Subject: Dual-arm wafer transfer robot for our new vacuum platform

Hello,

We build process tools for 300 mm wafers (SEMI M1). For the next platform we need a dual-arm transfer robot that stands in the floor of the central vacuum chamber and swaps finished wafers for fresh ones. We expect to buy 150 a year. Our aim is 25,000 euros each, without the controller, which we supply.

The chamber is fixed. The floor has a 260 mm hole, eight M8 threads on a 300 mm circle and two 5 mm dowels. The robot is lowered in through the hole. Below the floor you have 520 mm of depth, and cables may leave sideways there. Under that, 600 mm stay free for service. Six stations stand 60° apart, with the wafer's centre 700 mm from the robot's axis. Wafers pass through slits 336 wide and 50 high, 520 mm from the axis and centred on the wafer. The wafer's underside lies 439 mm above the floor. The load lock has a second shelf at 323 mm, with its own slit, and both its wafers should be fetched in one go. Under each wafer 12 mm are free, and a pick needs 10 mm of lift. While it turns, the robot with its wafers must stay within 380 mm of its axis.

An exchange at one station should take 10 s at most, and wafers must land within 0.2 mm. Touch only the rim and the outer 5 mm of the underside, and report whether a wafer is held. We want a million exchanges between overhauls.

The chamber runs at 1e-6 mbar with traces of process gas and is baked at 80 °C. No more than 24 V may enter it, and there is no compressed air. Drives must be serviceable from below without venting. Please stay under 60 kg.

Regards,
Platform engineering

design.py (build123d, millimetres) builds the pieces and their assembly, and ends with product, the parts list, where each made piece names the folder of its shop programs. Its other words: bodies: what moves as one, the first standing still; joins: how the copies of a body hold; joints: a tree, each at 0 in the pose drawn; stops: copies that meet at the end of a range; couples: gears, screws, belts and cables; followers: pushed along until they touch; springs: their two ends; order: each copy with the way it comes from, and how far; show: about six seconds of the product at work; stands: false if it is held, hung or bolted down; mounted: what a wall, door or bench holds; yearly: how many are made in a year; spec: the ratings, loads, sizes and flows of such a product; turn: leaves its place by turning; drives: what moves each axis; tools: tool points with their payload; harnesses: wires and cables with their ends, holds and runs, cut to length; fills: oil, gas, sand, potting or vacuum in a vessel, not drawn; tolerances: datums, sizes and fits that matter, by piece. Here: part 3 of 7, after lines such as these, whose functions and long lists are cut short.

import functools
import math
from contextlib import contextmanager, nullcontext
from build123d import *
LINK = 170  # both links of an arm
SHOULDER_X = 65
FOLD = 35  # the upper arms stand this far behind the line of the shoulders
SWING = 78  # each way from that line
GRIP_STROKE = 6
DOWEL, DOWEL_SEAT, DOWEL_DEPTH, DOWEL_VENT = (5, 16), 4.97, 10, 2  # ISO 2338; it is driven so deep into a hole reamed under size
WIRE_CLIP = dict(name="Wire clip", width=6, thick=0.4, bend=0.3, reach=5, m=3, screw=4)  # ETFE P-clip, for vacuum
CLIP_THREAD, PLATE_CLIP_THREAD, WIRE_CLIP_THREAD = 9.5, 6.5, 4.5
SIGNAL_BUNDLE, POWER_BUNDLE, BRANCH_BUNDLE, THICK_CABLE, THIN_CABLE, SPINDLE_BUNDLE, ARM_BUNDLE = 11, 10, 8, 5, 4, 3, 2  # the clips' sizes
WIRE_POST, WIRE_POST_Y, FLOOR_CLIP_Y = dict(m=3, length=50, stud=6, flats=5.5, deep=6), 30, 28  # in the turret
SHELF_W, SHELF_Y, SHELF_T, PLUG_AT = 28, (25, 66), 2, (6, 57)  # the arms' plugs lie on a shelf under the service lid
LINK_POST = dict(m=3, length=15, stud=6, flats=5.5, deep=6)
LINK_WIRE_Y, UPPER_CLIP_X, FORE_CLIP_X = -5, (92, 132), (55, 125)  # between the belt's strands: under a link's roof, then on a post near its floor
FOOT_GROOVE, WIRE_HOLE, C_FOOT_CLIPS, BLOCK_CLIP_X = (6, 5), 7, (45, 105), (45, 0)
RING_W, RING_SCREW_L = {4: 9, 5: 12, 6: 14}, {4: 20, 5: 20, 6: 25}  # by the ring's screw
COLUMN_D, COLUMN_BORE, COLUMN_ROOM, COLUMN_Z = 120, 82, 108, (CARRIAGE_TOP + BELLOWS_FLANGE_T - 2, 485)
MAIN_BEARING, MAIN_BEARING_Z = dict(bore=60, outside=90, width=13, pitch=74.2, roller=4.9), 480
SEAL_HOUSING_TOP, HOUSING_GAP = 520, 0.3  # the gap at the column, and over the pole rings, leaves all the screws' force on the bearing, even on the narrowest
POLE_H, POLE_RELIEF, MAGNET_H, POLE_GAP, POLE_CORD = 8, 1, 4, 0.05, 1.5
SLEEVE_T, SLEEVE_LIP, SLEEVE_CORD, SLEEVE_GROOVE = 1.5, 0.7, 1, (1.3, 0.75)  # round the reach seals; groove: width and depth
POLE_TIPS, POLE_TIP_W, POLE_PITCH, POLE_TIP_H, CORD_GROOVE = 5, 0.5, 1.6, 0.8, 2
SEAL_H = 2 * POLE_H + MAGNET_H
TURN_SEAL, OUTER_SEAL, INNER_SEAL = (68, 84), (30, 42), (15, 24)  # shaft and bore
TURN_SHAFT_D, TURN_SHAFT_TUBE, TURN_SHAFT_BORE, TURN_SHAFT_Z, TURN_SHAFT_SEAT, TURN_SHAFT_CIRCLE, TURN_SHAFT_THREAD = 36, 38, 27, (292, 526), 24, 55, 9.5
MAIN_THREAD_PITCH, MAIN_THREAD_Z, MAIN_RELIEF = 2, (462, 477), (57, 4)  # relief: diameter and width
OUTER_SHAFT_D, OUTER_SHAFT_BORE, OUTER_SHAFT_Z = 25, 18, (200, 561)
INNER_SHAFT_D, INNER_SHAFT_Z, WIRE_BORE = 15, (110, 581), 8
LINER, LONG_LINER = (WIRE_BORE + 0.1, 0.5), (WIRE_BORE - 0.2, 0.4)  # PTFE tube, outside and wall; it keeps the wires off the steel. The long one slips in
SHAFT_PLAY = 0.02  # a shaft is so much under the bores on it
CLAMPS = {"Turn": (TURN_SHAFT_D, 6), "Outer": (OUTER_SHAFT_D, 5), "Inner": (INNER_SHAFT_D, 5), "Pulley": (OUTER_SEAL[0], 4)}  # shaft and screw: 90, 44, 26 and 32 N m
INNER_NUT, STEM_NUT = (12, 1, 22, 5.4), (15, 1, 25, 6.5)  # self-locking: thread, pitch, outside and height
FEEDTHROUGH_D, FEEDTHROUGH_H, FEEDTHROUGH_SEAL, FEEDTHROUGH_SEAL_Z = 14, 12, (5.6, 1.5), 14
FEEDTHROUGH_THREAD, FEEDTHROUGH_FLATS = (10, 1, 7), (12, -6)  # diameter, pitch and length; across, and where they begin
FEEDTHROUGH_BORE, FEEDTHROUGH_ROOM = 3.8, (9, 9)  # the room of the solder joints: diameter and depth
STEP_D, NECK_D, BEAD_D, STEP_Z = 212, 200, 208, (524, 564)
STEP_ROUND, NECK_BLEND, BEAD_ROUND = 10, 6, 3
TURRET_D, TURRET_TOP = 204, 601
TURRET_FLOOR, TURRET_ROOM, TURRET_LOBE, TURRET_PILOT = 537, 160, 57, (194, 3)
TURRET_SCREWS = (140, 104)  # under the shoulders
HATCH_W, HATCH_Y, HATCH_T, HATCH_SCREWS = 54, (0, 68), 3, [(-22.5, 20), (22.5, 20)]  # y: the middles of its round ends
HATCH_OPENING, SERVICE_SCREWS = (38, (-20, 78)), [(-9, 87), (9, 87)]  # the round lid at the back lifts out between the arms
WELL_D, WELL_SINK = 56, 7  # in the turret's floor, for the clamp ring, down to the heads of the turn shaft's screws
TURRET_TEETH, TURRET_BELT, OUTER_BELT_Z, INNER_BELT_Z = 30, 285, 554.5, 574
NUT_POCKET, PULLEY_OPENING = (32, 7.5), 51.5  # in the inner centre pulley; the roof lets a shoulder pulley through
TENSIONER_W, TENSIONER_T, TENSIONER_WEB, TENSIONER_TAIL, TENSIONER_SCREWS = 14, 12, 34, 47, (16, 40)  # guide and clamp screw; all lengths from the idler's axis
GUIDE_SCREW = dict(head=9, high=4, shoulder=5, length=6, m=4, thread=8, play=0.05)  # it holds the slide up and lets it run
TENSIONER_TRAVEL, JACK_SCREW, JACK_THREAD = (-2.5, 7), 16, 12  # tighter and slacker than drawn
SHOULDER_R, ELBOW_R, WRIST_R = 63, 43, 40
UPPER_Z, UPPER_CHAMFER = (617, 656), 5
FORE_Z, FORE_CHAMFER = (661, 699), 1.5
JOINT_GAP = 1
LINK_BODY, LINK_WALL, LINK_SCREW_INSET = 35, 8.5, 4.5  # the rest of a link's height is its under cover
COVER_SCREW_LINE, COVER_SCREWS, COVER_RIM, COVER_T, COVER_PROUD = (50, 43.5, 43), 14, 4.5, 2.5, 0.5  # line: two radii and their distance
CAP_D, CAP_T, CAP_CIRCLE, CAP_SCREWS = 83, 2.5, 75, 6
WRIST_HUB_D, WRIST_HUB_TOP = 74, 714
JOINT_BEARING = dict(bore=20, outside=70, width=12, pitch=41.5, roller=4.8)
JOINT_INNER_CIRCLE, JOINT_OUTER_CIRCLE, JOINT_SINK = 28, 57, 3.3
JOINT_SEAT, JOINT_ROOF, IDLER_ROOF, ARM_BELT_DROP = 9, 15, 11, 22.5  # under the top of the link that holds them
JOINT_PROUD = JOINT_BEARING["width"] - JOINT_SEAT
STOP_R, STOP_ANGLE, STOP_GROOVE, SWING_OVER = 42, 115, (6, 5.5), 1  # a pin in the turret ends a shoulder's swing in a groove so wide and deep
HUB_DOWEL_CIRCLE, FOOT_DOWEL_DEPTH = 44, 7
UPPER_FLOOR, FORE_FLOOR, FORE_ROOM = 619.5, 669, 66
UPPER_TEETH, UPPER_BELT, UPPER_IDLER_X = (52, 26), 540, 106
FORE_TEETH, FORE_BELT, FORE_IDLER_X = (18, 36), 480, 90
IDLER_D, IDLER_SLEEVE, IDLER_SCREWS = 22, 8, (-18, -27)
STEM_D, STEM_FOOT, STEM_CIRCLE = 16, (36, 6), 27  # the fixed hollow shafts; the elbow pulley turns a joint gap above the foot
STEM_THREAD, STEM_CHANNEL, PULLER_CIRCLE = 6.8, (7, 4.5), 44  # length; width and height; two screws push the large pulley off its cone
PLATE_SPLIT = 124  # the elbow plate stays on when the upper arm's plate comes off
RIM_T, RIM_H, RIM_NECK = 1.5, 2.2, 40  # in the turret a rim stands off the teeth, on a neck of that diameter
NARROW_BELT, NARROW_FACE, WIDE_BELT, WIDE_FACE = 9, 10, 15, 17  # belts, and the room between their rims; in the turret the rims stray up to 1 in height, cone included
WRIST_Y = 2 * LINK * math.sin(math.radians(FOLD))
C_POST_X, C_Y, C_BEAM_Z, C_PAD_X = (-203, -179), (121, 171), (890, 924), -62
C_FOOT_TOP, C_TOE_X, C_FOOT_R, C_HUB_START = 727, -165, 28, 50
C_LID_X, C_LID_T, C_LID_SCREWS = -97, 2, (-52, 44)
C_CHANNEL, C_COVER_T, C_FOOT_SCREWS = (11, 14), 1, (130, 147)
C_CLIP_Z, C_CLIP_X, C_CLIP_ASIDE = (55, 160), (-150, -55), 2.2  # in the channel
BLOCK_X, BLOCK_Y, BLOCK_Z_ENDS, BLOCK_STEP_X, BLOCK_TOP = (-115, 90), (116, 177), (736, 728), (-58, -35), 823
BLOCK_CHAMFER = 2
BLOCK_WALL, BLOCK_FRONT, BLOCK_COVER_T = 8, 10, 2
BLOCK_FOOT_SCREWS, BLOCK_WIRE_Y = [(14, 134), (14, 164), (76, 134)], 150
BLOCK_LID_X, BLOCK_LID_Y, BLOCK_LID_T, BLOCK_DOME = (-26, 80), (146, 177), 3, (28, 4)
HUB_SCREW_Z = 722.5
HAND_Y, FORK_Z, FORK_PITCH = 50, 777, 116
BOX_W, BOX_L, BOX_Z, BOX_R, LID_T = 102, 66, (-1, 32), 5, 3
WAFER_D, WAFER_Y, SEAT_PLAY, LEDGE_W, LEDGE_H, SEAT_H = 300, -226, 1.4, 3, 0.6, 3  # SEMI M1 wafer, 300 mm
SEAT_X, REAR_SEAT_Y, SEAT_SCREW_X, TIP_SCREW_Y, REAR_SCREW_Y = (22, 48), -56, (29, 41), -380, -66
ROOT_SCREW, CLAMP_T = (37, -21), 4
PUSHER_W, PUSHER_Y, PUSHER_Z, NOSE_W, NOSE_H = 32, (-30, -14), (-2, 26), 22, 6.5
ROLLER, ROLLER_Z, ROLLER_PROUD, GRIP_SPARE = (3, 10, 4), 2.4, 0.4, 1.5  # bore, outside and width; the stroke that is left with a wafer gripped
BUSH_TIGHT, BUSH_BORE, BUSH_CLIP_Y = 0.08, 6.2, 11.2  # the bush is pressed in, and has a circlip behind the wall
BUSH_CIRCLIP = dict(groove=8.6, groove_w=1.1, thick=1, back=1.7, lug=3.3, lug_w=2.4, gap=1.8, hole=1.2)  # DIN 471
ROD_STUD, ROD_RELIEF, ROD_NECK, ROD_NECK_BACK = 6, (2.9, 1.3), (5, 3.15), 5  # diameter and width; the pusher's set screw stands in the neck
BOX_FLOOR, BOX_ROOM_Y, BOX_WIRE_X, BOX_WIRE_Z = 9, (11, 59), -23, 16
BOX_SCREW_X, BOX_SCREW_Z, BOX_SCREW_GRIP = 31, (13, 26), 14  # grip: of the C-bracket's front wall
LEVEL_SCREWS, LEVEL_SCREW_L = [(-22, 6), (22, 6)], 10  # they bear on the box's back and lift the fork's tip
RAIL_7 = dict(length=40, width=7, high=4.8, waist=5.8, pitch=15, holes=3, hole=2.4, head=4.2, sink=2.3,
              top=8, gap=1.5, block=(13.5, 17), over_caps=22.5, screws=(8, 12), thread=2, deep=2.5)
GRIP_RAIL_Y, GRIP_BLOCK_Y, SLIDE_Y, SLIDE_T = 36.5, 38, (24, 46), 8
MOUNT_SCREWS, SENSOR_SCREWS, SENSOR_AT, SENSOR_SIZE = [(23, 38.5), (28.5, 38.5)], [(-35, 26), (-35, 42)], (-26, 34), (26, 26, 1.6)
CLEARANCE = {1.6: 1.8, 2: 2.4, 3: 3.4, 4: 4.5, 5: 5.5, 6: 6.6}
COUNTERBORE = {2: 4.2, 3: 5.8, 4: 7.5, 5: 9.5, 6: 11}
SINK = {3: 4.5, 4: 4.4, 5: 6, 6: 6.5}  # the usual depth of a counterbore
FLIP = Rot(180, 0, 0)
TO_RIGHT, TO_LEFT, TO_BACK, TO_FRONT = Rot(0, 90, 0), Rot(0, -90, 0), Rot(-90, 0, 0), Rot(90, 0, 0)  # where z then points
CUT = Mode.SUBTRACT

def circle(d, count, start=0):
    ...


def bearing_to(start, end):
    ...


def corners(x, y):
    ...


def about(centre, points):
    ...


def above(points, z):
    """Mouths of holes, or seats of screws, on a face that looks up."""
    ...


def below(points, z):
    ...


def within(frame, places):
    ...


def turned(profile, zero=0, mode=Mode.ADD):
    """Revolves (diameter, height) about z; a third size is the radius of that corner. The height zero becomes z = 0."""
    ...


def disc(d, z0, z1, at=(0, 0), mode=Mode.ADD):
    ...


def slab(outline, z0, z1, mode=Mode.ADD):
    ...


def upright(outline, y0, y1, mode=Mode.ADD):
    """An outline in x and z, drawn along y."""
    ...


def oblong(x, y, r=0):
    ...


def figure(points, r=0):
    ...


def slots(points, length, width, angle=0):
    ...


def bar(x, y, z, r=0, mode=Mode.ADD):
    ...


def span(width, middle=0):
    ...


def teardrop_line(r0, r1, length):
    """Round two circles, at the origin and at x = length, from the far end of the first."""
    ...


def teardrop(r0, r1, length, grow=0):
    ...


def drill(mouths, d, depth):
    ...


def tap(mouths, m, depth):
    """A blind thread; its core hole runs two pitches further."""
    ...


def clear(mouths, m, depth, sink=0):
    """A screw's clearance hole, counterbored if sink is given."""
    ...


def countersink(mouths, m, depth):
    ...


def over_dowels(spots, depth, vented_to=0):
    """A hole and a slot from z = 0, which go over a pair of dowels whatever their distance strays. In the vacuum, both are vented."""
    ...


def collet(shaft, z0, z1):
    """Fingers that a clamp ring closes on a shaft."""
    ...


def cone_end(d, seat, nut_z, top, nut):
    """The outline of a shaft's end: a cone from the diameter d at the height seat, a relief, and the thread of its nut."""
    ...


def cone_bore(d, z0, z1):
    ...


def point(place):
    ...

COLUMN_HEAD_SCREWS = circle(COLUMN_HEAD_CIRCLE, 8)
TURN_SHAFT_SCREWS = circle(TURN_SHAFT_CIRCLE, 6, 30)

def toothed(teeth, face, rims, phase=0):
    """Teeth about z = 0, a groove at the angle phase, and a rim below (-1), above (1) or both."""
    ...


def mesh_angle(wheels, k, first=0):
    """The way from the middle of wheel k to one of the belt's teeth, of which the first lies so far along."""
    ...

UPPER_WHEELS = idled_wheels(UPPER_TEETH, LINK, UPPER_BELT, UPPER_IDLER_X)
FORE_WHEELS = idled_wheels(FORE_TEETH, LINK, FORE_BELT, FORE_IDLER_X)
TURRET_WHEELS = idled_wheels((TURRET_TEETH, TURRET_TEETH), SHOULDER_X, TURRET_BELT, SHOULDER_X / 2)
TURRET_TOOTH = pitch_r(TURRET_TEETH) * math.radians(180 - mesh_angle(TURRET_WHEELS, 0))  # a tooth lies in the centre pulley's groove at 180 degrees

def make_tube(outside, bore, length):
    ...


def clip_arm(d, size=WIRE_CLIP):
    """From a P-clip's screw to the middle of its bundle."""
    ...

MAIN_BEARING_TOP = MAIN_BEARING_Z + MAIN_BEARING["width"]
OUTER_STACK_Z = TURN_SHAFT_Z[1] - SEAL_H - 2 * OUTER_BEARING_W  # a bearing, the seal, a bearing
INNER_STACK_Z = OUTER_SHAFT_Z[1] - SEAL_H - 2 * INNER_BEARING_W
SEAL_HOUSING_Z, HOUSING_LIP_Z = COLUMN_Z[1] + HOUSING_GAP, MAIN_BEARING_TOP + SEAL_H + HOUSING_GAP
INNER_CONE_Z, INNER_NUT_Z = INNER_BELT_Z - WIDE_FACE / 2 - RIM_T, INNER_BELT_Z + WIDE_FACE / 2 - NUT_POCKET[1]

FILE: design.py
def make_seal_housing():
    """Steel, but not magnetic: it grows nearly as bearing and pole rings do. Its shoulder clamps the bearing's split ring, on long screws that stay stretched in a bake."""
    z0, top, lip, seat = SEAL_HOUSING_Z, SEAL_HOUSING_TOP, HOUSING_LIP_Z, MAIN_BEARING["outside"]
    shaft, bore = TURN_SEAL
    with BuildPart() as housing:
        turned([(seat + 1, z0), (COLUMN_D, z0), (COLUMN_D, top - 1), (COLUMN_D - 2, top), (shaft + 2, top), (shaft + 2, lip), (bore, lip), (bore, MAIN_BEARING_TOP + 1),
                (bore + 0.8, MAIN_BEARING_TOP), (seat, MAIN_BEARING_TOP), (seat, z0 + 1)], z0)
        clear(above(COLUMN_HEAD_SCREWS, top - z0), 4, top - z0, SINK[4])
    return housing.part


def pole_groove_d(seal):
    return seal[1] - 2 * 0.8 * POLE_CORD


def sleeve_bore(seal):
    return seal[1] - 2 * SLEEVE_T


def sleeve_groove_d(seal):
    return seal[1] - 2 * SLEEVE_GROOVE[1]


def pole_tips(tip):
    """From the magnet at z = 0. Each tip holds a ring of magnetic fluid."""
    for k in range(POLE_TIPS - 1):
        disc(tip + 2 * POLE_TIP_H, k * POLE_PITCH + POLE_TIP_W, (k + 1) * POLE_PITCH, mode=CUT)


def make_turn_pole_ring():
    """Its far face bears on the bearing's outer ring only. A pair holds about 3 bar."""
    shaft, bore = TURN_SEAL
    tip, outside, relief, root = shaft + 2 * POLE_GAP, bore - SHAFT_PLAY, shaft + 0.6 * (bore - shaft), pole_groove_d(TURN_SEAL)
    z0, z1 = span(CORD_GROOVE, POLE_H / 2)
    with BuildPart() as ring:
        turned([(tip, 0), (tip, POLE_H - POLE_RELIEF), (relief, POLE_H - POLE_RELIEF), (relief, POLE_H), (outside - 0.6, POLE_H), (outside, POLE_H - 0.3), (outside, z1),
                (root, z1), (root, z0), (outside, z0), (outside, 0.3), (outside - 0.6, 0)])
        pole_tips(tip)
    return ring.part


def make_reach_pole_ring(seal):
    """A pair holds about 2 bar in its sleeve."""
    tip, outside, top = seal[0] + 2 * POLE_GAP, sleeve_bore(seal) - 2 * SHAFT_PLAY, POLE_H - POLE_RELIEF
    with BuildPart() as ring:
        turned([(tip, 0), (tip, top), (outside - 0.4, top), (outside, top - 0.2), (outside, 0.3), (outside - 0.6, 0)])
        pole_tips(tip)
    return ring.part


def make_outer_pole_ring():
    return make_reach_pole_ring(OUTER_SEAL)


def make_inner_pole_ring():
    return make_reach_pole_ring(INNER_SEAL)


def make_seal_sleeve(seal):
    """Not magnetic: it keeps the magnet's flux out of the shaft that houses the seal. Its lip takes the air's push on the rings."""
    bore, outside, root, lip = sleeve_bore(seal), seal[1] - SHAFT_PLAY, sleeve_groove_d(seal), SEAL_H - POLE_RELIEF
    z0, z1 = span(SLEEVE_GROOVE[0], SEAL_H / 2)
    with BuildPart() as sleeve:
        turned([(bore, 0), (outside - 0.6, 0), (outside, 0.3), (outside, z0), (root, z0), (root, z1), (outside, z1), (outside, SEAL_H - 0.3), (outside - 0.6, SEAL_H),
                (bore - 2 * SLEEVE_LIP, SEAL_H), (bore - 2 * SLEEVE_LIP, lip), (bore, lip)])
    return sleeve.part


def make_outer_seal_sleeve():
    return make_seal_sleeve(OUTER_SEAL)


def make_inner_seal_sleeve():
    return make_seal_sleeve(INNER_SEAL)


def make_seal_magnet(outside, bore):
    return make_tube(outside - 0.1, bore, MAGNET_H)


def make_turn_shaft():
    z0, top = TURN_SHAFT_Z
    end, journal, land, bore, room = TURN_SHAFT_D - SHAFT_PLAY, MAIN_BEARING["bore"], TURN_SEAL[0] - SHAFT_PLAY, TURN_SHAFT_BORE, OUTER_SEAL[1]
    (thread_end, run_out), (relief, relief_w) = MAIN_THREAD_Z, MAIN_RELIEF
    with BuildPart() as shaft:
        turned([(bore, z0), (end - 1, z0), (end, z0 + 0.5), (end, z0 + TURN_SHAFT_SEAT), (TURN_SHAFT_TUBE, z0 + TURN_SHAFT_SEAT), (TURN_SHAFT_TUBE, thread_end),
                (journal - 3, thread_end), (journal, thread_end + 1.5), (journal, run_out), (relief, run_out), (relief, run_out + relief_w), (journal, run_out + relief_w),
                (journal, MAIN_BEARING_TOP), (land - 1, MAIN_BEARING_TOP), (land, MAIN_BEARING_TOP + 0.5), (land, top - 0.5), (land - 1, top), (room + 1, top),
                (room, top - 1), (room, OUTER_STACK_Z), (room - 4, OUTER_STACK_Z), (room - 4, OUTER_STACK_Z - 5), (bore, OUTER_STACK_Z - 5)], z0)
        tap(above(TURN_SHAFT_SCREWS, top - z0), 5, TURN_SHAFT_THREAD)
    return shaft.part


def make_outer_reach_shaft():
    z0, top = OUTER_SHAFT_Z
    end, land, bore, room = OUTER_SHAFT_D - SHAFT_PLAY, OUTER_SEAL[0] - SHAFT_PLAY, OUTER_SHAFT_BORE, INNER_SEAL[1]
    with BuildPart() as shaft:
        turned([(bore, z0), (end - 1, z0), (end, z0 + 0.5), (end, OUTER_STACK_Z - 3), (33, OUTER_STACK_Z - 3), (33, OUTER_STACK_Z), (land, OUTER_STACK_Z),
                (land, top - 0.5), (land - 1, top), (room + 1, top), (room, top - 1), (room, INNER_STACK_Z), (room - 3, INNER_STACK_Z),
                (room - 3, INNER_STACK_Z - 5), (bore, INNER_STACK_Z - 5)], z0)
    return shaft.part


def make_inner_reach_shaft():
    """The wrist wires run in its bore, which the feedthrough shuts below."""
    (z0, top), (m, pitch, length) = INNER_SHAFT_Z, FEEDTHROUGH_THREAD
    d, thread_end = INNER_SHAFT_D - SHAFT_PLAY, z0 + length + 1.5
    with BuildPart() as shaft:
        turned([(m, z0), (d - 1, z0), (d, z0 + 0.5), (d, INNER_STACK_Z - 3), (17.5, INNER_STACK_Z - 3), (17.5, INNER_STACK_Z), (d, INNER_STACK_Z),
                *cone_end(d, INNER_CONE_Z, INNER_NUT_Z, top, INNER_NUT), (WIRE_BORE + 1, top), (WIRE_BORE, top - 0.5), (WIRE_BORE, thread_end + 3.5),
                (m - pitch, thread_end + 2), (m - pitch, thread_end), (m, thread_end)], z0)
    return shaft.part


SPINDLE_LINER_Z = (INNER_SHAFT_Z[0] + FEEDTHROUGH_SEAL_Z + CORD_GROOVE / 2 + 2, INNER_SHAFT_Z[1])


def make_liner(outside, wall, length):
    return make_tube(outside, outside - 2 * wall, length)


def make_spindle_liner():
    """It stands on the feedthrough's nose."""
    return make_liner(*LONG_LINER, SPINDLE_LINER_Z[1] - SPINDLE_LINER_Z[0])


def make_feedthrough():
    """A screwed plug with an O-ring on its nose. The header that is welded under its head shuts it, so it is leak-tested on the bench."""
    nose, root, (z0, z1) = WIRE_BORE - 0.05, FEEDTHROUGH_SEAL[0], span(CORD_GROOVE, FEEDTHROUGH_SEAL_Z)
    (m, pitch, length), (flats, flats_z), (room, deep) = FEEDTHROUGH_THREAD, FEEDTHROUGH_FLATS, FEEDTHROUGH_ROOM
    relief, roof = m - 1.5 * pitch, deep - FEEDTHROUGH_H
    with BuildPart() as plug:
        turned([(room, -FEEDTHROUGH_H), (FEEDTHROUGH_D, -FEEDTHROUGH_H), (FEEDTHROUGH_D, 0), (relief, 0), (relief, 2 * pitch), (m, 2 * pitch), (m, length),
                (nose, length + 1), (nose, z0), (root, z0), (root, z1), (nose, z1), (nose, z1 + 1.5), (nose - 0.4, z1 + 2), (FEEDTHROUGH_BORE, z1 + 2),
                (FEEDTHROUGH_BORE, roof + 0.3 * (room - FEEDTHROUGH_BORE)), (room, roof)])
        for side in (-1, 1):
            bar(span(FEEDTHROUGH_D), span(2, side * (flats / 2 + 1)), (flats_z, 0), mode=CUT)  # spanner flats
    return plug.part


# ======== Stepped column and turret

STEM_SCREWS = circle(STEM_CIRCLE, 4, 45)
SHOULDERS = circle(2 * SHOULDER_X, 2)
STOP_PINS = [Rot(0, 0, side) * Pos(SHOULDER_X, 0) * Rot(0, 0, STOP_ANGLE) * Pos(STOP_R, 0) for side in (180, 0)]
WIRE_POSTS = [(x, WIRE_POST_Y) for x in span(2 * clip_arm(SPINDLE_BUNDLE))]
FLOOR_CLIPS = [Pos(side * (SHOULDER_X - clip_arm(ARM_BUNDLE)), FLOOR_CLIP_Y, TURRET_FLOOR - STEP_Z[0]) * Rot(0, 0, 90 + 90 * side) for side in (-1, 1)]
TURRET_IDLERS = [(side * TURRET_WHEELS[2][0], round(TURRET_WHEELS[2][1], 2)) for side in (-1, 1)]
TENSIONER_WAY = (round(TURRET_IDLERS[0][1] + TENSIONER_TRAVEL[0], 1), round(TURRET_IDLERS[0][1] + TENSIONER_TAIL + TENSIONER_TRAVEL[1]))
GUIDE_SLOTS, CLAMP_SLOTS = ([(x, round(y + along + sum(TENSIONER_TRAVEL) / 2, 1)) for x, y in TURRET_IDLERS] for along in TENSIONER_SCREWS)
GUIDE_SINK = IDLER_ROOF - GUIDE_SCREW["length"] + GUIDE_SCREW["play"]
JACK_Z = -IDLER_ROOF - TENSIONER_T / 2
JACK_MOUTHS = [Pos(x, TENSIONER_WAY[1] + JACK_THREAD, JACK_Z) * TO_BACK for x, _ in TURRET_IDLERS]


def turret_room(z0, z1):
    with BuildSketch(mode=Mode.PRIVATE) as room:
        Circle(TURRET_ROOM / 2)
        SlotCenterToCenter(2 * SHOULDER_X, TURRET_LOBE)
    slab(room.sketch, z0, z1, CUT)


def joint_seat(at, opening=48):
    """For the outer ring of a joint bearing, in a roof whose top is z = 0."""
    disc(JOINT_BEARING["outside"], -JOINT_SEAT, 0, at, CUT)
    disc(opening, -JOINT_ROOF, 0, at, CUT)
    drill(above(about(at, circle(JOINT_OUTER_CIRCLE, 6, 30)), -JOINT_SEAT), 3, JOINT_ROOF - JOINT_SEAT)


def make_stepped_column():
    z0, top = STEP_Z
    pilot, lip = TURRET_PILOT[0] - 0.1, top + TURRET_PILOT[1] - 0.2
    with BuildPart() as column:
        turned([(38, TURN_SHAFT_Z[1]), (TURN_SEAL[0], TURN_SHAFT_Z[1]), (TURN_SEAL[0], z0), (STEP_D - 2, z0), (STEP_D, z0 + 1),
                (STEP_D, z0 + 13, STEP_ROUND), (NECK_D, z0 + 21, NECK_BLEND), (NECK_D, top - 12), (BEAD_D, top - 12, BEAD_ROUND), (BEAD_D, top - 4, STEP_ROUND),
                (TURRET_D, top), (pilot, top), (pilot, lip), (38, lip)], z0)
        turret_room(TURRET_FLOOR - z0, lip - z0)
        disc(WELL_D, TURRET_FLOOR - WELL_SINK + 5 - z0, TURRET_FLOOR - z0, mode=CUT)
        clear(above(TURN_SHAFT_SCREWS, TURRET_FLOOR - z0), 5, TURRET_FLOOR - z0, WELL_SINK)
        for shoulder in SHOULDERS:
            disc(STEM_FOOT[0], TURRET_FLOOR - 1 - z0, TURRET_FLOOR - z0, shoulder, CUT)
            clear(below(about(shoulder, STEM_SCREWS), 0), 3, TURRET_FLOOR - z0, SINK[3])
        tap(above(corners(*TURRET_SCREWS), lip - z0), 5, 13)
        tap(above(WIRE_POSTS, TURRET_FLOOR - z0) + FLOOR_CLIPS, 3, WIRE_POST["stud"] + 1)
    return column.part


def hatch_outline(grow):
    return slots([(0, sum(HATCH_Y) / 2)], HATCH_Y[1] - HATCH_Y[0], HATCH_W + 2 * grow, 90)


def make_turret():
    """z = 0 is its top."""
    z0 = STEP_Z[1] - TURRET_TOP
    with BuildPart() as turret:
        turned([(0, 0), (TURRET_D - 2, 0), (TURRET_D, -1), (TURRET_D, z0), (TURRET_PILOT[0], z0), (TURRET_PILOT[0], z0 + TURRET_PILOT[1]), (0, z0 + TURRET_PILOT[1])])
        turret_room(z0, -JOINT_ROOF)
        for shoulder in SHOULDERS:
            disc(JOINT_OUTER_CIRCLE + 6, z0, -JOINT_ROOF, shoulder, CUT)
            joint_seat(shoulder, PULLEY_OPENING)
        slab(hatch_outline(0), -HATCH_T, 0, CUT)
        bar(span(HATCH_OPENING[0]), HATCH_OPENING[1], (-JOINT_ROOF, 0), 12, CUT)
        for x, _ in TURRET_IDLERS:
            disc(TENSIONER_W + 0.2, z0, -IDLER_ROOF, (x, TENSIONER_WAY[0]), CUT)
            bar(span(TENSIONER_W + 0.2, x), (TENSIONER_WAY[0] - 3.5, TENSIONER_WAY[1]), (z0, -IDLER_ROOF), 3.5, CUT)
        for spots, wide, deep in ((CLAMP_SLOTS, CLEARANCE[4], JOINT_ROOF), (CLAMP_SLOTS, COUNTERBORE[4], SINK[4]),
                                  (GUIDE_SLOTS, CLEARANCE[5], JOINT_ROOF), (GUIDE_SLOTS, COUNTERBORE[5], GUIDE_SINK)):
            slab(slots(spots, TENSIONER_TRAVEL[1] - TENSIONER_TRAVEL[0], wide, 90), -deep, 0, CUT)
        drill(JACK_MOUTHS, 4, JACK_THREAD)
        drill([mouth * FLIP for mouth in JACK_MOUTHS], CLEARANCE[5], TURRET_D)
        drill(above(HATCH_SCREWS, 0), 3, JOINT_ROOF)
        tap(above(SERVICE_SCREWS, -HATCH_T), 3, 6.5)
        drill(STOP_PINS, DOWEL_SEAT, JOINT_ROOF)
        clear(above(corners(*TURRET_SCREWS), 0), 5, -z0, SINK[5])
    return turret.part


def make_turret_lid():
    with BuildPart() as lid:
        slab(hatch_outline(-0.2), -HATCH_T, 0)
        disc(HATCH_W, -HATCH_T, 0, (0, HATCH_Y[1]), CUT)
        bar(span(HATCH_W), span(HATCH_W / 2, HATCH_Y[1]), (-HATCH_T, 0), mode=CUT)
        countersink(above(HATCH_SCREWS, 0), 3, HATCH_T)
    return lid.part


def make_service_lid():
    with BuildPart() as lid:
        disc(HATCH_W - 0.4, -HATCH_T, 0, (0, HATCH_Y[1]))
        countersink(above(SERVICE_SCREWS, 0), 3, HATCH_T)
    return lid.part


def make_plug_shelf():
    with BuildPart() as shelf:
        bar(span(SHELF_W), SHELF_Y, (0, SHELF_T), 3)
        clear(below(WIRE_POSTS, 0), 3, SHELF_T)
    return shelf.part


def make_tensioner(belt_z):
    """Slides in a way under the turret's roof, pushed by a jack screw from the back and clamped behind the arm's hub. The origin is on the idler's axis."""
    boss = TURRET_TOP - IDLER_ROOF - belt_z - WIDE_FACE / 2 - 1
    with BuildPart() as slide:
        bar(span(TENSIONER_W), (IDLER_D / 2 + 1, TENSIONER_TAIL), (-TENSIONER_T, 0))
        fillet(slide.edges().filter_by(Axis.Z).group_by(Axis.Y)[-1], 4)
        disc(TENSIONER_W, 0.5 - boss, 0)
        bar(span(TENSIONER_W), (0, TENSIONER_WEB), (0.5 - boss, 0))  # the web keeps the idler upright within 0.2 degrees at the peak pull
        disc(IDLER_SLEEVE + 1, -boss, 0)
        drill([Pos()], 5, boss)
        drill(above([(0, y) for y in TENSIONER_SCREWS], 0), 4, TENSIONER_T)
        if boss > TENSIONER_T:  # vents of the threads
            clear([Pos()], 5, boss - TENSIONER_T)
            clear(below([(0, TENSIONER_SCREWS[0])], -boss), 4, boss - TENSIONER_T)
    return slide.part


def make_left_tensioner():
    return make_tensioner(OUTER_BELT_Z)


def make_right_tensioner():
    return make_tensioner(INNER_BELT_Z)


def make_outer_centre_pulley():
    """Its lip keeps the inner shaft's bearings and seal in the outer shaft."""
    (shaft, m), lip, root = CLAMPS["Pulley"], OUTER_SHAFT_Z[1] - OUTER_BELT_Z, -WIDE_FACE / 2 - RIM_T
    with BuildPart() as pulley:
        toothed(TURRET_TEETH, WIDE_FACE, (-1,))
        collet(shaft, root - RING_W[m], root)
        Hole(21 / 2)
        disc(shaft, root - RING_W[m], lip, mode=CUT)
    return pulley.part


def make_inner_centre_pulley():
    with BuildPart() as pulley:
        toothed(TURRET_TEETH, WIDE_FACE, (-1,))
        cone_bore(INNER_SHAFT_D - SHAFT_PLAY, INNER_CONE_Z - INNER_BELT_Z, WIDE_FACE / 2)
        drill([Pos(0, 0, WIDE_FACE / 2)], *NUT_POCKET)
    return pulley.part


# ======== Arms: a link lies along +x from its root, with z = 0 at its top

JOINT_SCREWS = circle(JOINT_INNER_CIRCLE, 6)
JOINT_GRIP = 4.5  # of a screw in a joint bearing's inner ring
COVER_SCREW_SPOTS = [tuple(teardrop_line(*COVER_SCREW_LINE).position_at(k / COVER_SCREWS))[:2] for k in range(COVER_SCREWS)]
CAP_SCREW_SPOTS, HUB_DOWELS = circle(CAP_CIRCLE, CAP_SCREWS, 30), circle(HUB_DOWEL_CIRCLE, 2)
TONGUE_X, TONGUE_W = 22, 42  # the forearm's belt passes its elbow boss here


def under_screws(root_r, tip_r, along):
    """Round the tip of a link, and at the given distances from the root along both flanks."""
    s = (root_r - tip_r) / LINK
    flank = [(x, side * (root_r - LINK_SCREW_INSET - s * x) / math.sqrt(1 - s * s)) for x in along for side in (-1, 1)]
    return flank + [(LINK + tip_r - LINK_SCREW_INSET, 0)]


UPPER_UNDER_SCREWS = under_screws(SHOULDER_R, ELBOW_R, (60, 117, 131, 172))
UPPER_PLATE_SCREWS, ELBOW_PLATE_SCREWS = UPPER_UNDER_SCREWS[:4], UPPER_UNDER_SCREWS[4:]
FORE_UNDER_SCREWS = under_screws(ELBOW_R, WRIST_R, (78, 124, 170))


def roof_clip(along):
    return Pos(along[0], LINK_WIRE_Y - clip_arm(ARM_BUNDLE), -JOINT_ROOF) * FLIP * Rot(0, 0, 90)


def link_post(along):
    return roof_clip(along[1:])


def joint_spigot(z, way):
    """Centres a piece in a joint bearing's inner ring, whose face is at z."""
    d = JOINT_BEARING["bore"] - SHAFT_PLAY
    turned([(0, z), (d, z), (d, z + 1.6 * way), (d - 0.8, z + 2 * way), (0, z + 2 * way)])


def joint_foot(z0, bore):
    """The underside z0 of what stands on a joint bearing: a skirt round the outer ring, and a boss on the inner one."""
    face = z0 + JOINT_PROUD - JOINT_GAP
    disc(JOINT_BEARING["outside"] + 1.5, z0, face + 1, mode=CUT)
    disc(36, face, face + 1)
    joint_spigot(face, -1)
    Hole(bore / 2)


def link_room(root_r, tip_r, wheels, clips):
    """The belt's room from below, with the seat of the idler."""
    with BuildSketch(mode=Mode.PRIVATE) as room:
        add(teardrop(root_r, tip_r, LINK, -LINK_WALL))
        Circle(root_r, mode=CUT)
        fillet(room.vertices().group_by(Axis.X)[0], 5)
    slab(room.sketch, -LINK_BODY, -JOINT_ROOF, CUT)
    x, y, _ = wheels[2]
    bar(span(14.2, x), (y - 37, y + 11), (-JOINT_ROOF, -IDLER_ROOF), 3.5, CUT)
    tap(below([(x, y + dy) for dy in IDLER_SCREWS], -IDLER_ROOF), 3, 7)
    tap([roof_clip(clips), link_post(clips)], 3, LINK_POST["stud"] + 1)
    joint_seat((LINK, 0))

def make_upper_arm():
    hub, floor = TURRET_TOP + JOINT_GAP - UPPER_Z[1], UPPER_FLOOR - UPPER_Z[1]
    with BuildPart() as arm:
        slab(teardrop(SHOULDER_R, ELBOW_R, LINK), -LINK_BODY, 0)
        chamfer(arm.edges().group_by(Axis.Z)[-1], UPPER_CHAMFER)
        disc(2 * SHOULDER_R, hub, -LINK_BODY)
        joint_foot(hub, STEM_D + 1)
        half = SWING + SWING_OVER - math.degrees((STOP_GROOVE[0] - DOWEL[0]) / 2 / STOP_R)
        with BuildSketch(Plane.XY.offset(hub)):
            SlotArc(Edge.make_circle(STOP_R, Plane.XY, STOP_ANGLE - half, STOP_ANGLE + half), STOP_GROOVE[0])
        extrude(amount=STOP_GROOVE[1], mode=CUT)
        slab(teardrop(*COVER_SCREW_LINE, COVER_RIM + 0.2), COVER_PROUD - COVER_T, 0, CUT)
        slab(teardrop(*COVER_SCREW_LINE, -COVER_RIM), floor, 0, CUT)
        link_room(SHOULDER_R, ELBOW_R, UPPER_WHEELS, UPPER_CLIP_X)
        clear(above(JOINT_SCREWS, floor), 3, floor - hub, SINK[3])
        tap(above(COVER_SCREW_SPOTS, COVER_PROUD - COVER_T), 3, 6.5)
        tap(below(UPPER_UNDER_SCREWS, -LINK_BODY), 3, 7)
    return arm.part


def make_upper_arm_cover():
    with BuildPart() as cover:
        slab(teardrop(*COVER_SCREW_LINE, COVER_RIM), -COVER_T, 0)
        clear(above(COVER_SCREW_SPOTS, 0), 3, COVER_T)
    return cover.part


def make_upper_arm_plate():
    """Shuts the arm under its idler, and carries nothing; z = 0 against the arm."""
    z0 = UPPER_Z[0] - UPPER_Z[1] + LINK_BODY
    with BuildPart() as plate:
        slab(teardrop(SHOULDER_R, ELBOW_R, LINK), z0, 0)
        disc(2 * SHOULDER_R + 0.4, z0, 0, mode=CUT)
        bar((26, PLATE_SPLIT - 0.2), span(3 * SHOULDER_R), (z0, 0), mode=Mode.INTERSECT)
        countersink(below(UPPER_PLATE_SCREWS, z0), 3, -z0)
    return plate.part


def make_elbow_plate():
    """Holds the elbow shaft; z = 0 against the arm."""
    z0 = UPPER_Z[0] - UPPER_Z[1] + LINK_BODY
    with BuildPart() as plate:
        slab(teardrop(SHOULDER_R, ELBOW_R, LINK), z0, 0)
        bar((-SHOULDER_R, PLATE_SPLIT), span(3 * SHOULDER_R), (z0, 0), mode=CUT)
        disc(STEM_FOOT[0], -1, 0, (LINK, 0), CUT)
        countersink(below(ELBOW_PLATE_SCREWS + about((LINK, 0), STEM_SCREWS), z0), 3, -z0)
    return plate.part


def make_forearm():
    hub, floor = UPPER_Z[1] + JOINT_GAP - FORE_Z[1], FORE_FLOOR - FORE_Z[1]
    with BuildPart() as arm:
        slab(teardrop(ELBOW_R, WRIST_R, LINK), -LINK_BODY, 0)
        chamfer(arm.edges().group_by(Axis.Z)[-1], FORE_CHAMFER)
        disc(2 * ELBOW_R, hub, -LINK_BODY)
        joint_foot(hub, STEM_D + 1)
        disc(FORE_ROOM, floor, 0, mode=CUT)
        link_room(ELBOW_R, WRIST_R, FORE_WHEELS, FORE_CLIP_X)
        bar((TONGUE_X, 2 * ELBOW_R), span(TONGUE_W), (hub, -JOINT_ROOF), 5, CUT)
        clear(above(JOINT_SCREWS, floor), 3, floor - hub, SINK[3])
        tap(above(CAP_SCREW_SPOTS, 0), 3, 6.5)
        tap(below(FORE_UNDER_SCREWS, -LINK_BODY), 3, 7)
    return arm.part


def make_elbow_cap():
    with BuildPart() as cap:
        disc(CAP_D, 0, CAP_T)
        chamfer(cap.edges().group_by(Axis.Z)[-1], 1)
        clear(below(CAP_SCREW_SPOTS, 0), 3, CAP_T)
    return cap.part


def make_forearm_cover():
    z0 = FORE_Z[0] - FORE_Z[1] + LINK_BODY
    with BuildPart() as cover:
        slab(teardrop(ELBOW_R, WRIST_R, LINK), z0, 0)
        disc(2 * ELBOW_R + 0.4, z0, 0, mode=CUT)
        bar((-ELBOW_R, 16), span(3 * ELBOW_R), (z0, 0), mode=CUT)
        bar((TONGUE_X + 0.2, 2 * ELBOW_R), span(TONGUE_W - 0.4), (z0, 0), 5)
        countersink(below(FORE_UNDER_SCREWS, z0), 3, -z0)
    return cover.part


def stem_nut_z(belt_z):
    return belt_z + NARROW_FACE / 2 + RIM_T


def make_stem(belt_z):
    """The fixed hollow shaft of a joint. Its pulley sits on a cone, belt_z above the foot; the wires enter by a channel toward -x."""
    (foot, foot_h), nut = STEM_FOOT, stem_nut_z(belt_z)
    top = nut + STEM_THREAD
    with BuildPart() as stem:
        turned([(WIRE_BORE + 8, 0), (foot - 0.1, 0), (foot - 0.1, foot_h), (STEM_D, foot_h), *cone_end(STEM_D, belt_z - NARROW_FACE / 2, nut, top, STEM_NUT),
                (WIRE_BORE + 1.6, top), (WIRE_BORE, top - 1.4), (WIRE_BORE, foot_h + 1), (WIRE_BORE + 8, foot_h - 3)])
        bar((-foot, 0), span(STEM_CHANNEL[0]), (0, STEM_CHANNEL[1]), mode=CUT)
        drill(below(STEM_SCREWS, 0), 3, foot_h)
    return stem.part


SHOULDER_STEM = UPPER_Z[1] - ARM_BELT_DROP - (TURRET_FLOOR - 1)
ELBOW_STEM = FORE_Z[1] - ARM_BELT_DROP - (UPPER_Z[1] - LINK_BODY - 1)


def make_shoulder_shaft():
    return make_stem(SHOULDER_STEM)


def make_elbow_shaft():
    return make_stem(ELBOW_STEM)


def make_stem_liner(belt_z):
    return make_liner(*LINER, stem_nut_z(belt_z) + STEM_THREAD - STEM_FOOT[1])


def make_shoulder_liner():
    return make_stem_liner(SHOULDER_STEM)


def make_elbow_liner():
    return make_stem_liner(ELBOW_STEM)


def make_fixed_pulley(teeth, phase, puller=()):
    """Its rim is on top, so its teeth slide down into the belt."""
    top = stem_nut_z(0)
    with BuildPart() as pulley:
        toothed(teeth, NARROW_FACE, (1,), phase)
        cone_bore(STEM_D, -NARROW_FACE / 2, top)
        if puller:
            drill(above(puller, top), 4, NARROW_FACE + RIM_T)
    return pulley.part


def make_shoulder_fixed_pulley():
    return make_fixed_pulley(UPPER_TEETH[0], mesh_angle(UPPER_WHEELS, 0) + FOLD, circle(PULLER_CIRCLE, 2))


def make_elbow_fixed_pulley():
    return make_fixed_pulley(FORE_TEETH[0], mesh_angle(FORE_WHEELS, 0) - 2 * FOLD)


def make_joint_pulley(teeth, face, neck, screw, phase, rim=1):
    """Hangs under a joint bearing's inner ring, which lies neck above the belt's middle, on screws of the given length. It enters its belt with the rim last."""
    with BuildPart() as pulley:
        toothed(teeth, face, (rim,), phase)
        disc(34, 0, neck)
        joint_spigot(neck, 1)
        Hole((STEM_D + 1) / 2)
        under = face / 2 + RIM_T
        clear(below(JOINT_SCREWS, -under), 3, neck + under, neck + under + JOINT_GRIP - screw)
    return pulley.part


def make_left_shoulder_pulley():
    return make_joint_pulley(TURRET_TEETH, WIDE_FACE, TURRET_TOP - JOINT_SEAT - OUTER_BELT_Z, 40, FOLD - mesh_angle(TURRET_WHEELS, 1, TURRET_TOOTH))


def make_right_shoulder_pulley():
    return make_joint_pulley(TURRET_TEETH, WIDE_FACE, TURRET_TOP - JOINT_SEAT - INNER_BELT_Z, 25, mesh_angle(TURRET_WHEELS, 1, TURRET_TOOTH) - FOLD)


def make_elbow_pulley():
    return make_joint_pulley(UPPER_TEETH[1], NARROW_FACE, ARM_BELT_DROP - JOINT_SEAT, 20, mesh_angle(UPPER_WHEELS, 1) + 2 * FOLD, -1)


def make_wrist_pulley():
    return make_joint_pulley(FORE_TEETH[1], NARROW_FACE, ARM_BELT_DROP - JOINT_SEAT, 20, mesh_angle(FORE_WHEELS, 1) - FOLD, -1)


def make_idler_bracket():
    """Slides in its seat to tension the belt; the origin is on the idler's axis."""
    thick = JOINT_ROOF - IDLER_ROOF
    boss = ARM_BELT_DROP - IDLER_ROOF - NARROW_FACE / 2 - 0.5
    with BuildPart() as bracket:
        bar(span(14), (-34, 7), (-thick, 0), 4)
        disc(9, -boss, 0)
        drill([Pos()], 4, boss)
        with BuildSketch():
            with Locations((0, sum(IDLER_SCREWS) / 2)):
                SlotCenterToCenter(15, CLEARANCE[3], rotation=90)
        extrude(amount=-thick, mode=CUT)
    return bracket.part


def make_wrist_hub():
    z0 = FORE_Z[1] + JOINT_GAP - WRIST_HUB_TOP
    with BuildPart() as hub:
        disc(WRIST_HUB_D, z0, 0)
        chamfer(hub.edges().group_by(Axis.Z)[-1], 1)
        joint_foot(z0, 12)
        clear(above(JOINT_SCREWS, 0), 3, -z0)
        drill(above(HUB_DOWELS, 0), DOWEL_SEAT, -z0)
    return hub.part


# ======== Hand brackets: x and y as in the product, z = 0 on the wrist hubs

LEFT_WRIST, RIGHT_WRIST = (-SHOULDER_X, WRIST_Y), (SHOULDER_X, WRIST_Y)
LEFT_HUB_SCREWS = about(LEFT_WRIST, circle(JOINT_INNER_CIRCLE, 6, C_HUB_START))
RIGHT_HUB_SCREWS = about(RIGHT_WRIST, JOINT_SCREWS)
LEFT_HUB_DOWELS, RIGHT_HUB_DOWELS = about(LEFT_WRIST, circle(HUB_DOWEL_CIRCLE, 2, C_HUB_START)), about(RIGHT_WRIST, HUB_DOWELS)
C_POST_MIDDLE = sum(C_POST_X) / 2
C_POST_SCREWS = [(C_POST_MIDDLE, y) for y in C_FOOT_SCREWS]
C_WIRE_AT = (C_POST_MIDDLE, C_Y[1] - 10)
C_WIRE_Z = FORK_Z + FORK_PITCH + BOX_WIRE_Z - WRIST_HUB_TOP
C_ROOMS = [((C_LID_SCREWS[0] + 6, C_LID_SCREWS[1] - 6), C_Y[0] + 11), ((C_LID_X + 4, C_LID_SCREWS[0] - 6), C_Y[0] + 4)]  # x, and the front wall
C_ROOM_BACK, C_ROOM_FLOOR, C_ROOM_R = C_Y[1] - C_CHANNEL[1] - 3, C_BEAM_Z[0] + 4 - WRIST_HUB_TOP, 6
C_CLIPS = ([Pos(C_POST_MIDDLE + C_CLIP_ASIDE, C_Y[1] - C_CHANNEL[1], z) * TO_BACK for z in C_CLIP_Z] +
           [Pos(x, C_Y[1] - C_CHANNEL[1], C_WIRE_Z - C_CLIP_ASIDE) * TO_BACK * Rot(0, 0, 90) for x in C_CLIP_X])
BOX_SCREWS = [(x, z) for x in span(2 * BOX_SCREW_X) for z in BOX_SCREW_Z]
BLOCK_WIRE_AT = (SHOULDER_X, BLOCK_WIRE_Y)
BLOCK_CLIPS = [Pos(x, BLOCK_Y[0] + BLOCK_FRONT, FORK_Z + sum(BOX_SCREW_Z) / 2 - clip_arm(ARM_BUNDLE) - WRIST_HUB_TOP) * TO_BACK * Rot(0, 0, 90) for x in BLOCK_CLIP_X]
C_COVER_SCREWS = [(C_POST_MIDDLE + dx, z) for dx, z in ((-8.5, 30), (8.5, 90), (-8.5, 150))] + [(x, C_WIRE_Z + dz) for x, dz in ((-160, 9), (-90, -9), (-8, 9), (44, -9))]
C_LID_SPOTS = [(x, sum(C_Y) / 2) for x in C_LID_SCREWS]
BLOCK_COVER_SCREWS = [(x, z - WRIST_HUB_TOP) for x in (BLOCK_X[0] + 5, BLOCK_X[1] - 5) for z in (BLOCK_Z_ENDS[0] + 12, BLOCK_TOP - 8)]
BLOCK_LID_SCREWS = [(x, sum(BLOCK_LID_Y) / 2) for x in (BLOCK_LID_X[0] + 6, BLOCK_LID_X[1] - BLOCK_DOME[0] - 8)]


def box_face(fork_z):
    """The face of a bracket that a wrist box seats on."""
    return Pos(0, HAND_Y + BOX_L, fork_z - WRIST_HUB_TOP) * TO_FRONT


def box_seat(face, wall):
    clear(within(face, above(BOX_SCREWS, 0)), 4, wall)
    drill(within(face, above(LEVEL_SCREWS, 0)), 4, wall)
    drill([face * Pos(BOX_WIRE_X, BOX_WIRE_Z, 0)], WIRE_HOLE, wall)


def foot_clips(start, end, along):
    return [Pos(*start, FOOT_GROOVE[1]) * Rot(0, 0, bearing_to(start, end)) * Pos(x, clip_arm(SPINDLE_BUNDLE), 0) * FLIP * Rot(0, 0, -90) for x in along]


def wire_groove(start, end, thick, clips=()):
    """Under a foot, from the wrist hub's bore to a hole that leads up, with a bay for each clip."""
    (wide, deep), seats = FOOT_GROOVE, foot_clips(start, end, clips)
    with BuildSketch(mode=Mode.PRIVATE) as groove:
        SlotCenterPoint(((start[0] + end[0]) / 2, (start[1] + end[1]) / 2), end, wide)
        for seat in seats:
            SlotCenterPoint(point(seat * Pos(-WIRE_CLIP["reach"] / 2, 0, 0))[:2], point(seat)[:2], WIRE_CLIP["width"] + 1)
    slab(groove.sketch, 0, deep, CUT)
    disc(WIRE_HOLE, 0, thick, end, CUT)
    if seats:
        tap(seats, 3, WIRE_CLIP_THREAD)


def make_c_bracket_foot():
    thick = C_FOOT_TOP - WRIST_HUB_TOP
    toe, heel = (C_TOE_X, C_Y[0]), (C_POST_X[0], C_Y[1])

    def tangent(corner, side):
        a = math.atan2(corner[1] - WRIST_Y, corner[0] + SHOULDER_X) + side * math.acos(C_FOOT_R / math.dist(corner, LEFT_WRIST))
        return (C_FOOT_R * math.cos(a) - SHOULDER_X, C_FOOT_R * math.sin(a) + WRIST_Y)

    with BuildPart() as foot:
        slab(figure([(C_POST_X[0], C_Y[0]), toe, tangent(toe, 1), tangent(heel, -1), heel]), 0, thick)
        disc(2 * C_FOOT_R, 0, thick, LEFT_WRIST)
        wire_groove(LEFT_WRIST, C_WIRE_AT, thick, C_FOOT_CLIPS)
        clear(above(LEFT_HUB_SCREWS, thick), 3, thick, C_FOOT_TOP - HUB_SCREW_Z)
        clear(below(C_POST_SCREWS, 0), 6, thick, SINK[6])
        over_dowels(LEFT_HUB_DOWELS, FOOT_DOWEL_DEPTH, thick)
    return foot.part


def make_c_bracket():
    """Post and beam. The wires lie in a channel in its back."""
    z0, under, top = (z - WRIST_HUB_TOP for z in (C_FOOT_TOP, *C_BEAM_Z))
    (x0, x1), end, (wide, deep) = C_POST_X, BOX_W / 2, C_CHANNEL
    with BuildPart() as bracket:
        upright(figure([(x0, z0), (x1, z0), (x1, under), (end, under), (end, top), (x0, top)]), *C_Y)
        fillet(bracket.edges().filter_by(Axis.Y).sort_by_distance((x1, sum(C_Y) / 2, under))[0], 3)
        bar((C_PAD_X, end), (HAND_Y + BOX_L, C_Y[0]), (under, top))
        (u0, u1), (w0, w1) = span(wide, C_POST_MIDDLE), span(wide, C_WIRE_Z)
        upright(figure([(u0, 0), (u1, 0), (u1, w0), (BOX_WIRE_X + 6, w0), (BOX_WIRE_X + 6, w1), (u0, w1)], 4.5), C_Y[1] - deep, C_Y[1], CUT)
        for x, front in C_ROOMS:
            bar(x, (front, C_ROOM_BACK), (C_ROOM_FLOOR, top), C_ROOM_R, CUT)  # they lighten the beam; the wires are drawn through the first
        face, thick = box_face(FORK_Z + FORK_PITCH), C_Y[1] - HAND_Y - BOX_L
        box_seat(face, C_ROOMS[0][1] - HAND_Y - BOX_L)
        drill(within(face, below(BOX_SCREWS, -thick)), COUNTERBORE[4], thick - BOX_SCREW_GRIP)  # keys reach the box's screws from the back
        clear(within(face, below(LEVEL_SCREWS, -thick)), 4, C_Y[1] - C_ROOM_BACK)
        drill(within(face, below([(BOX_WIRE_X, BOX_WIRE_Z)], -thick)), WIRE_HOLE, C_Y[1] - C_ROOM_BACK)
        tap(below(C_POST_SCREWS, z0), 6, 15)
        tap(C_CLIPS, 3, WIRE_CLIP_THREAD)
        tap(above(C_LID_SPOTS, top), 3, 7)
        tap([Pos(x, C_Y[1], z) * TO_BACK for x, z in C_COVER_SCREWS], 3, 6)
    return bracket.part


def make_c_bracket_cover():
    z0, under, top = (z - WRIST_HUB_TOP for z in (C_FOOT_TOP, *C_BEAM_Z))
    x0, x1 = C_POST_X
    with BuildPart() as cover:
        upright(figure([(x0, z0), (x1, z0), (x1, under), (BOX_W / 2, under), (BOX_W / 2, top), (x0, top)], 3), 0, C_COVER_T)
        clear([Pos(x, 0, z) * TO_FRONT for x, z in C_COVER_SCREWS], 3, C_COVER_T)
    return cover.part


def make_c_bracket_lid():
    with BuildPart() as lid:
        bar((C_LID_X, BOX_W / 2), C_Y, (0, C_LID_T), 2)
        clear(below(C_LID_SPOTS, 0), 3, C_LID_T)
    return lid.part


def make_offset_foot():
    thick = BLOCK_Z_ENDS[1] - WRIST_HUB_TOP
    with BuildPart() as foot:
        with BuildSketch() as outline:
            add(oblong((0, BLOCK_X[1]), (BLOCK_Y[0], BLOCK_Y[1] + BLOCK_COVER_T)))
            with Locations(RIGHT_WRIST):
                Circle(WRIST_HUB_D / 2 - 2)
            fillet([v for v in outline.vertices() if v.Y < WRIST_Y - 1], 5)
        extrude(amount=thick)
        wire_groove(RIGHT_WRIST, BLOCK_WIRE_AT, thick)
        clear(above(RIGHT_HUB_SCREWS, thick), 3, thick, BLOCK_Z_ENDS[1] - HUB_SCREW_Z)
        clear(below(BLOCK_FOOT_SCREWS, 0), 5, thick, SINK[5])
        over_dowels(RIGHT_HUB_DOWELS, FOOT_DOWEL_DEPTH, thick)
    return foot.part


def block_outline(inset, r):
    """The underside steps up where the C-bracket's foot passes."""
    (x0, x1), (high, low), top = BLOCK_X, (z - WRIST_HUB_TOP + inset for z in BLOCK_Z_ENDS), BLOCK_TOP - WRIST_HUB_TOP - inset
    return figure([(x0 + inset, high), (BLOCK_STEP_X[0], high), (BLOCK_STEP_X[1], low), (x1 - inset, low), (x1 - inset, top), (x0 + inset, top)], r)


def make_offset_block():
    top = BLOCK_TOP - WRIST_HUB_TOP
    with BuildPart() as block:
        upright(block_outline(0, 3), *BLOCK_Y)
        chamfer(block.edges().group_by(Axis.Y)[0], BLOCK_CHAMFER)
        upright(block_outline(BLOCK_WALL, 10), BLOCK_Y[0] + BLOCK_FRONT, BLOCK_Y[1], CUT)
        box_seat(box_face(FORK_Z), BLOCK_FRONT)
        drill(below(BLOCK_FOOT_SCREWS, BLOCK_Z_ENDS[1] - WRIST_HUB_TOP), 5, 2 * BLOCK_WALL)
        drill(below([BLOCK_WIRE_AT], BLOCK_Z_ENDS[1] - WRIST_HUB_TOP), WIRE_HOLE, BLOCK_WALL)
        tap(BLOCK_CLIPS, 3, WIRE_CLIP_THREAD)
        bar((BLOCK_LID_SCREWS[0][0] + 6, BLOCK_LID_SCREWS[1][0] - 6), (BLOCK_LID_Y[0] + 5, BLOCK_LID_Y[1] - 5), (top - BLOCK_WALL, top), 5, CUT)  # reaches the wires
        drill(above(BLOCK_LID_SCREWS, top), 3, BLOCK_WALL)
        tap([Pos(x, BLOCK_Y[1], z) * TO_BACK for x, z in BLOCK_COVER_SCREWS], 3, 7)
    return block.part


def make_offset_block_cover():
    with BuildPart() as cover:
        upright(block_outline(0, 3), 0, BLOCK_COVER_T)
        clear([Pos(x, 0, z) * TO_FRONT for x, z in BLOCK_COVER_SCREWS], 3, BLOCK_COVER_T)
    return cover.part


def make_offset_block_lid():
    with BuildPart() as lid:
        bar(BLOCK_LID_X, BLOCK_LID_Y, (0, BLOCK_LID_T), 3)
        bar((BLOCK_LID_X[1] - BLOCK_DOME[0], BLOCK_LID_X[1]), BLOCK_LID_Y, (0, BLOCK_LID_T + BLOCK_DOME[1]), 3)
        chamfer(lid.edges().group_by(Axis.Z)[-1], 2)
        countersink(above(BLOCK_LID_SCREWS, BLOCK_LID_T), 3, BLOCK_LID_T)
    return lid.part


# ======== Wrist box, gripper and fork

ROOT_SCREWS = [(side * ROOT_SCREW[0], ROOT_SCREW[1]) for side in (-1, 1)]
SEAT_SCREWS = [(side * x, y) for side in (-1, 1) for x in SEAT_SCREW_X for y in (TIP_SCREW_Y, REAR_SCREW_Y)]
GRIP_RAIL = Pos(0, GRIP_RAIL_Y, BOX_FLOOR) * Rot(0, 0, 90)
SLIDE_Z = BOX_FLOOR + RAIL_7["top"]
SLIDE_SCREWS = about((0, GRIP_BLOCK_Y), corners(*RAIL_7["screws"][::-1]))
SENSOR_HOLES = about((-SENSOR_AT[0], -SENSOR_AT[1]), SENSOR_SCREWS)
ROD_TIP_Y = PUSHER_Y[0] + 5
BUSH_GROOVE_Z = (-BUSH_CLIP_Y - BUSH_CIRCLIP["groove_w"], -BUSH_CLIP_Y)
PUSHER_SCREW = [(0, ROD_TIP_Y + ROD_NECK_BACK)]
ROLLER_AT = (0, WAFER_Y + (WAFER_D - SEAT_PLAY + ROLLER[1]) / 2 + GRIP_STROKE - GRIP_SPARE)
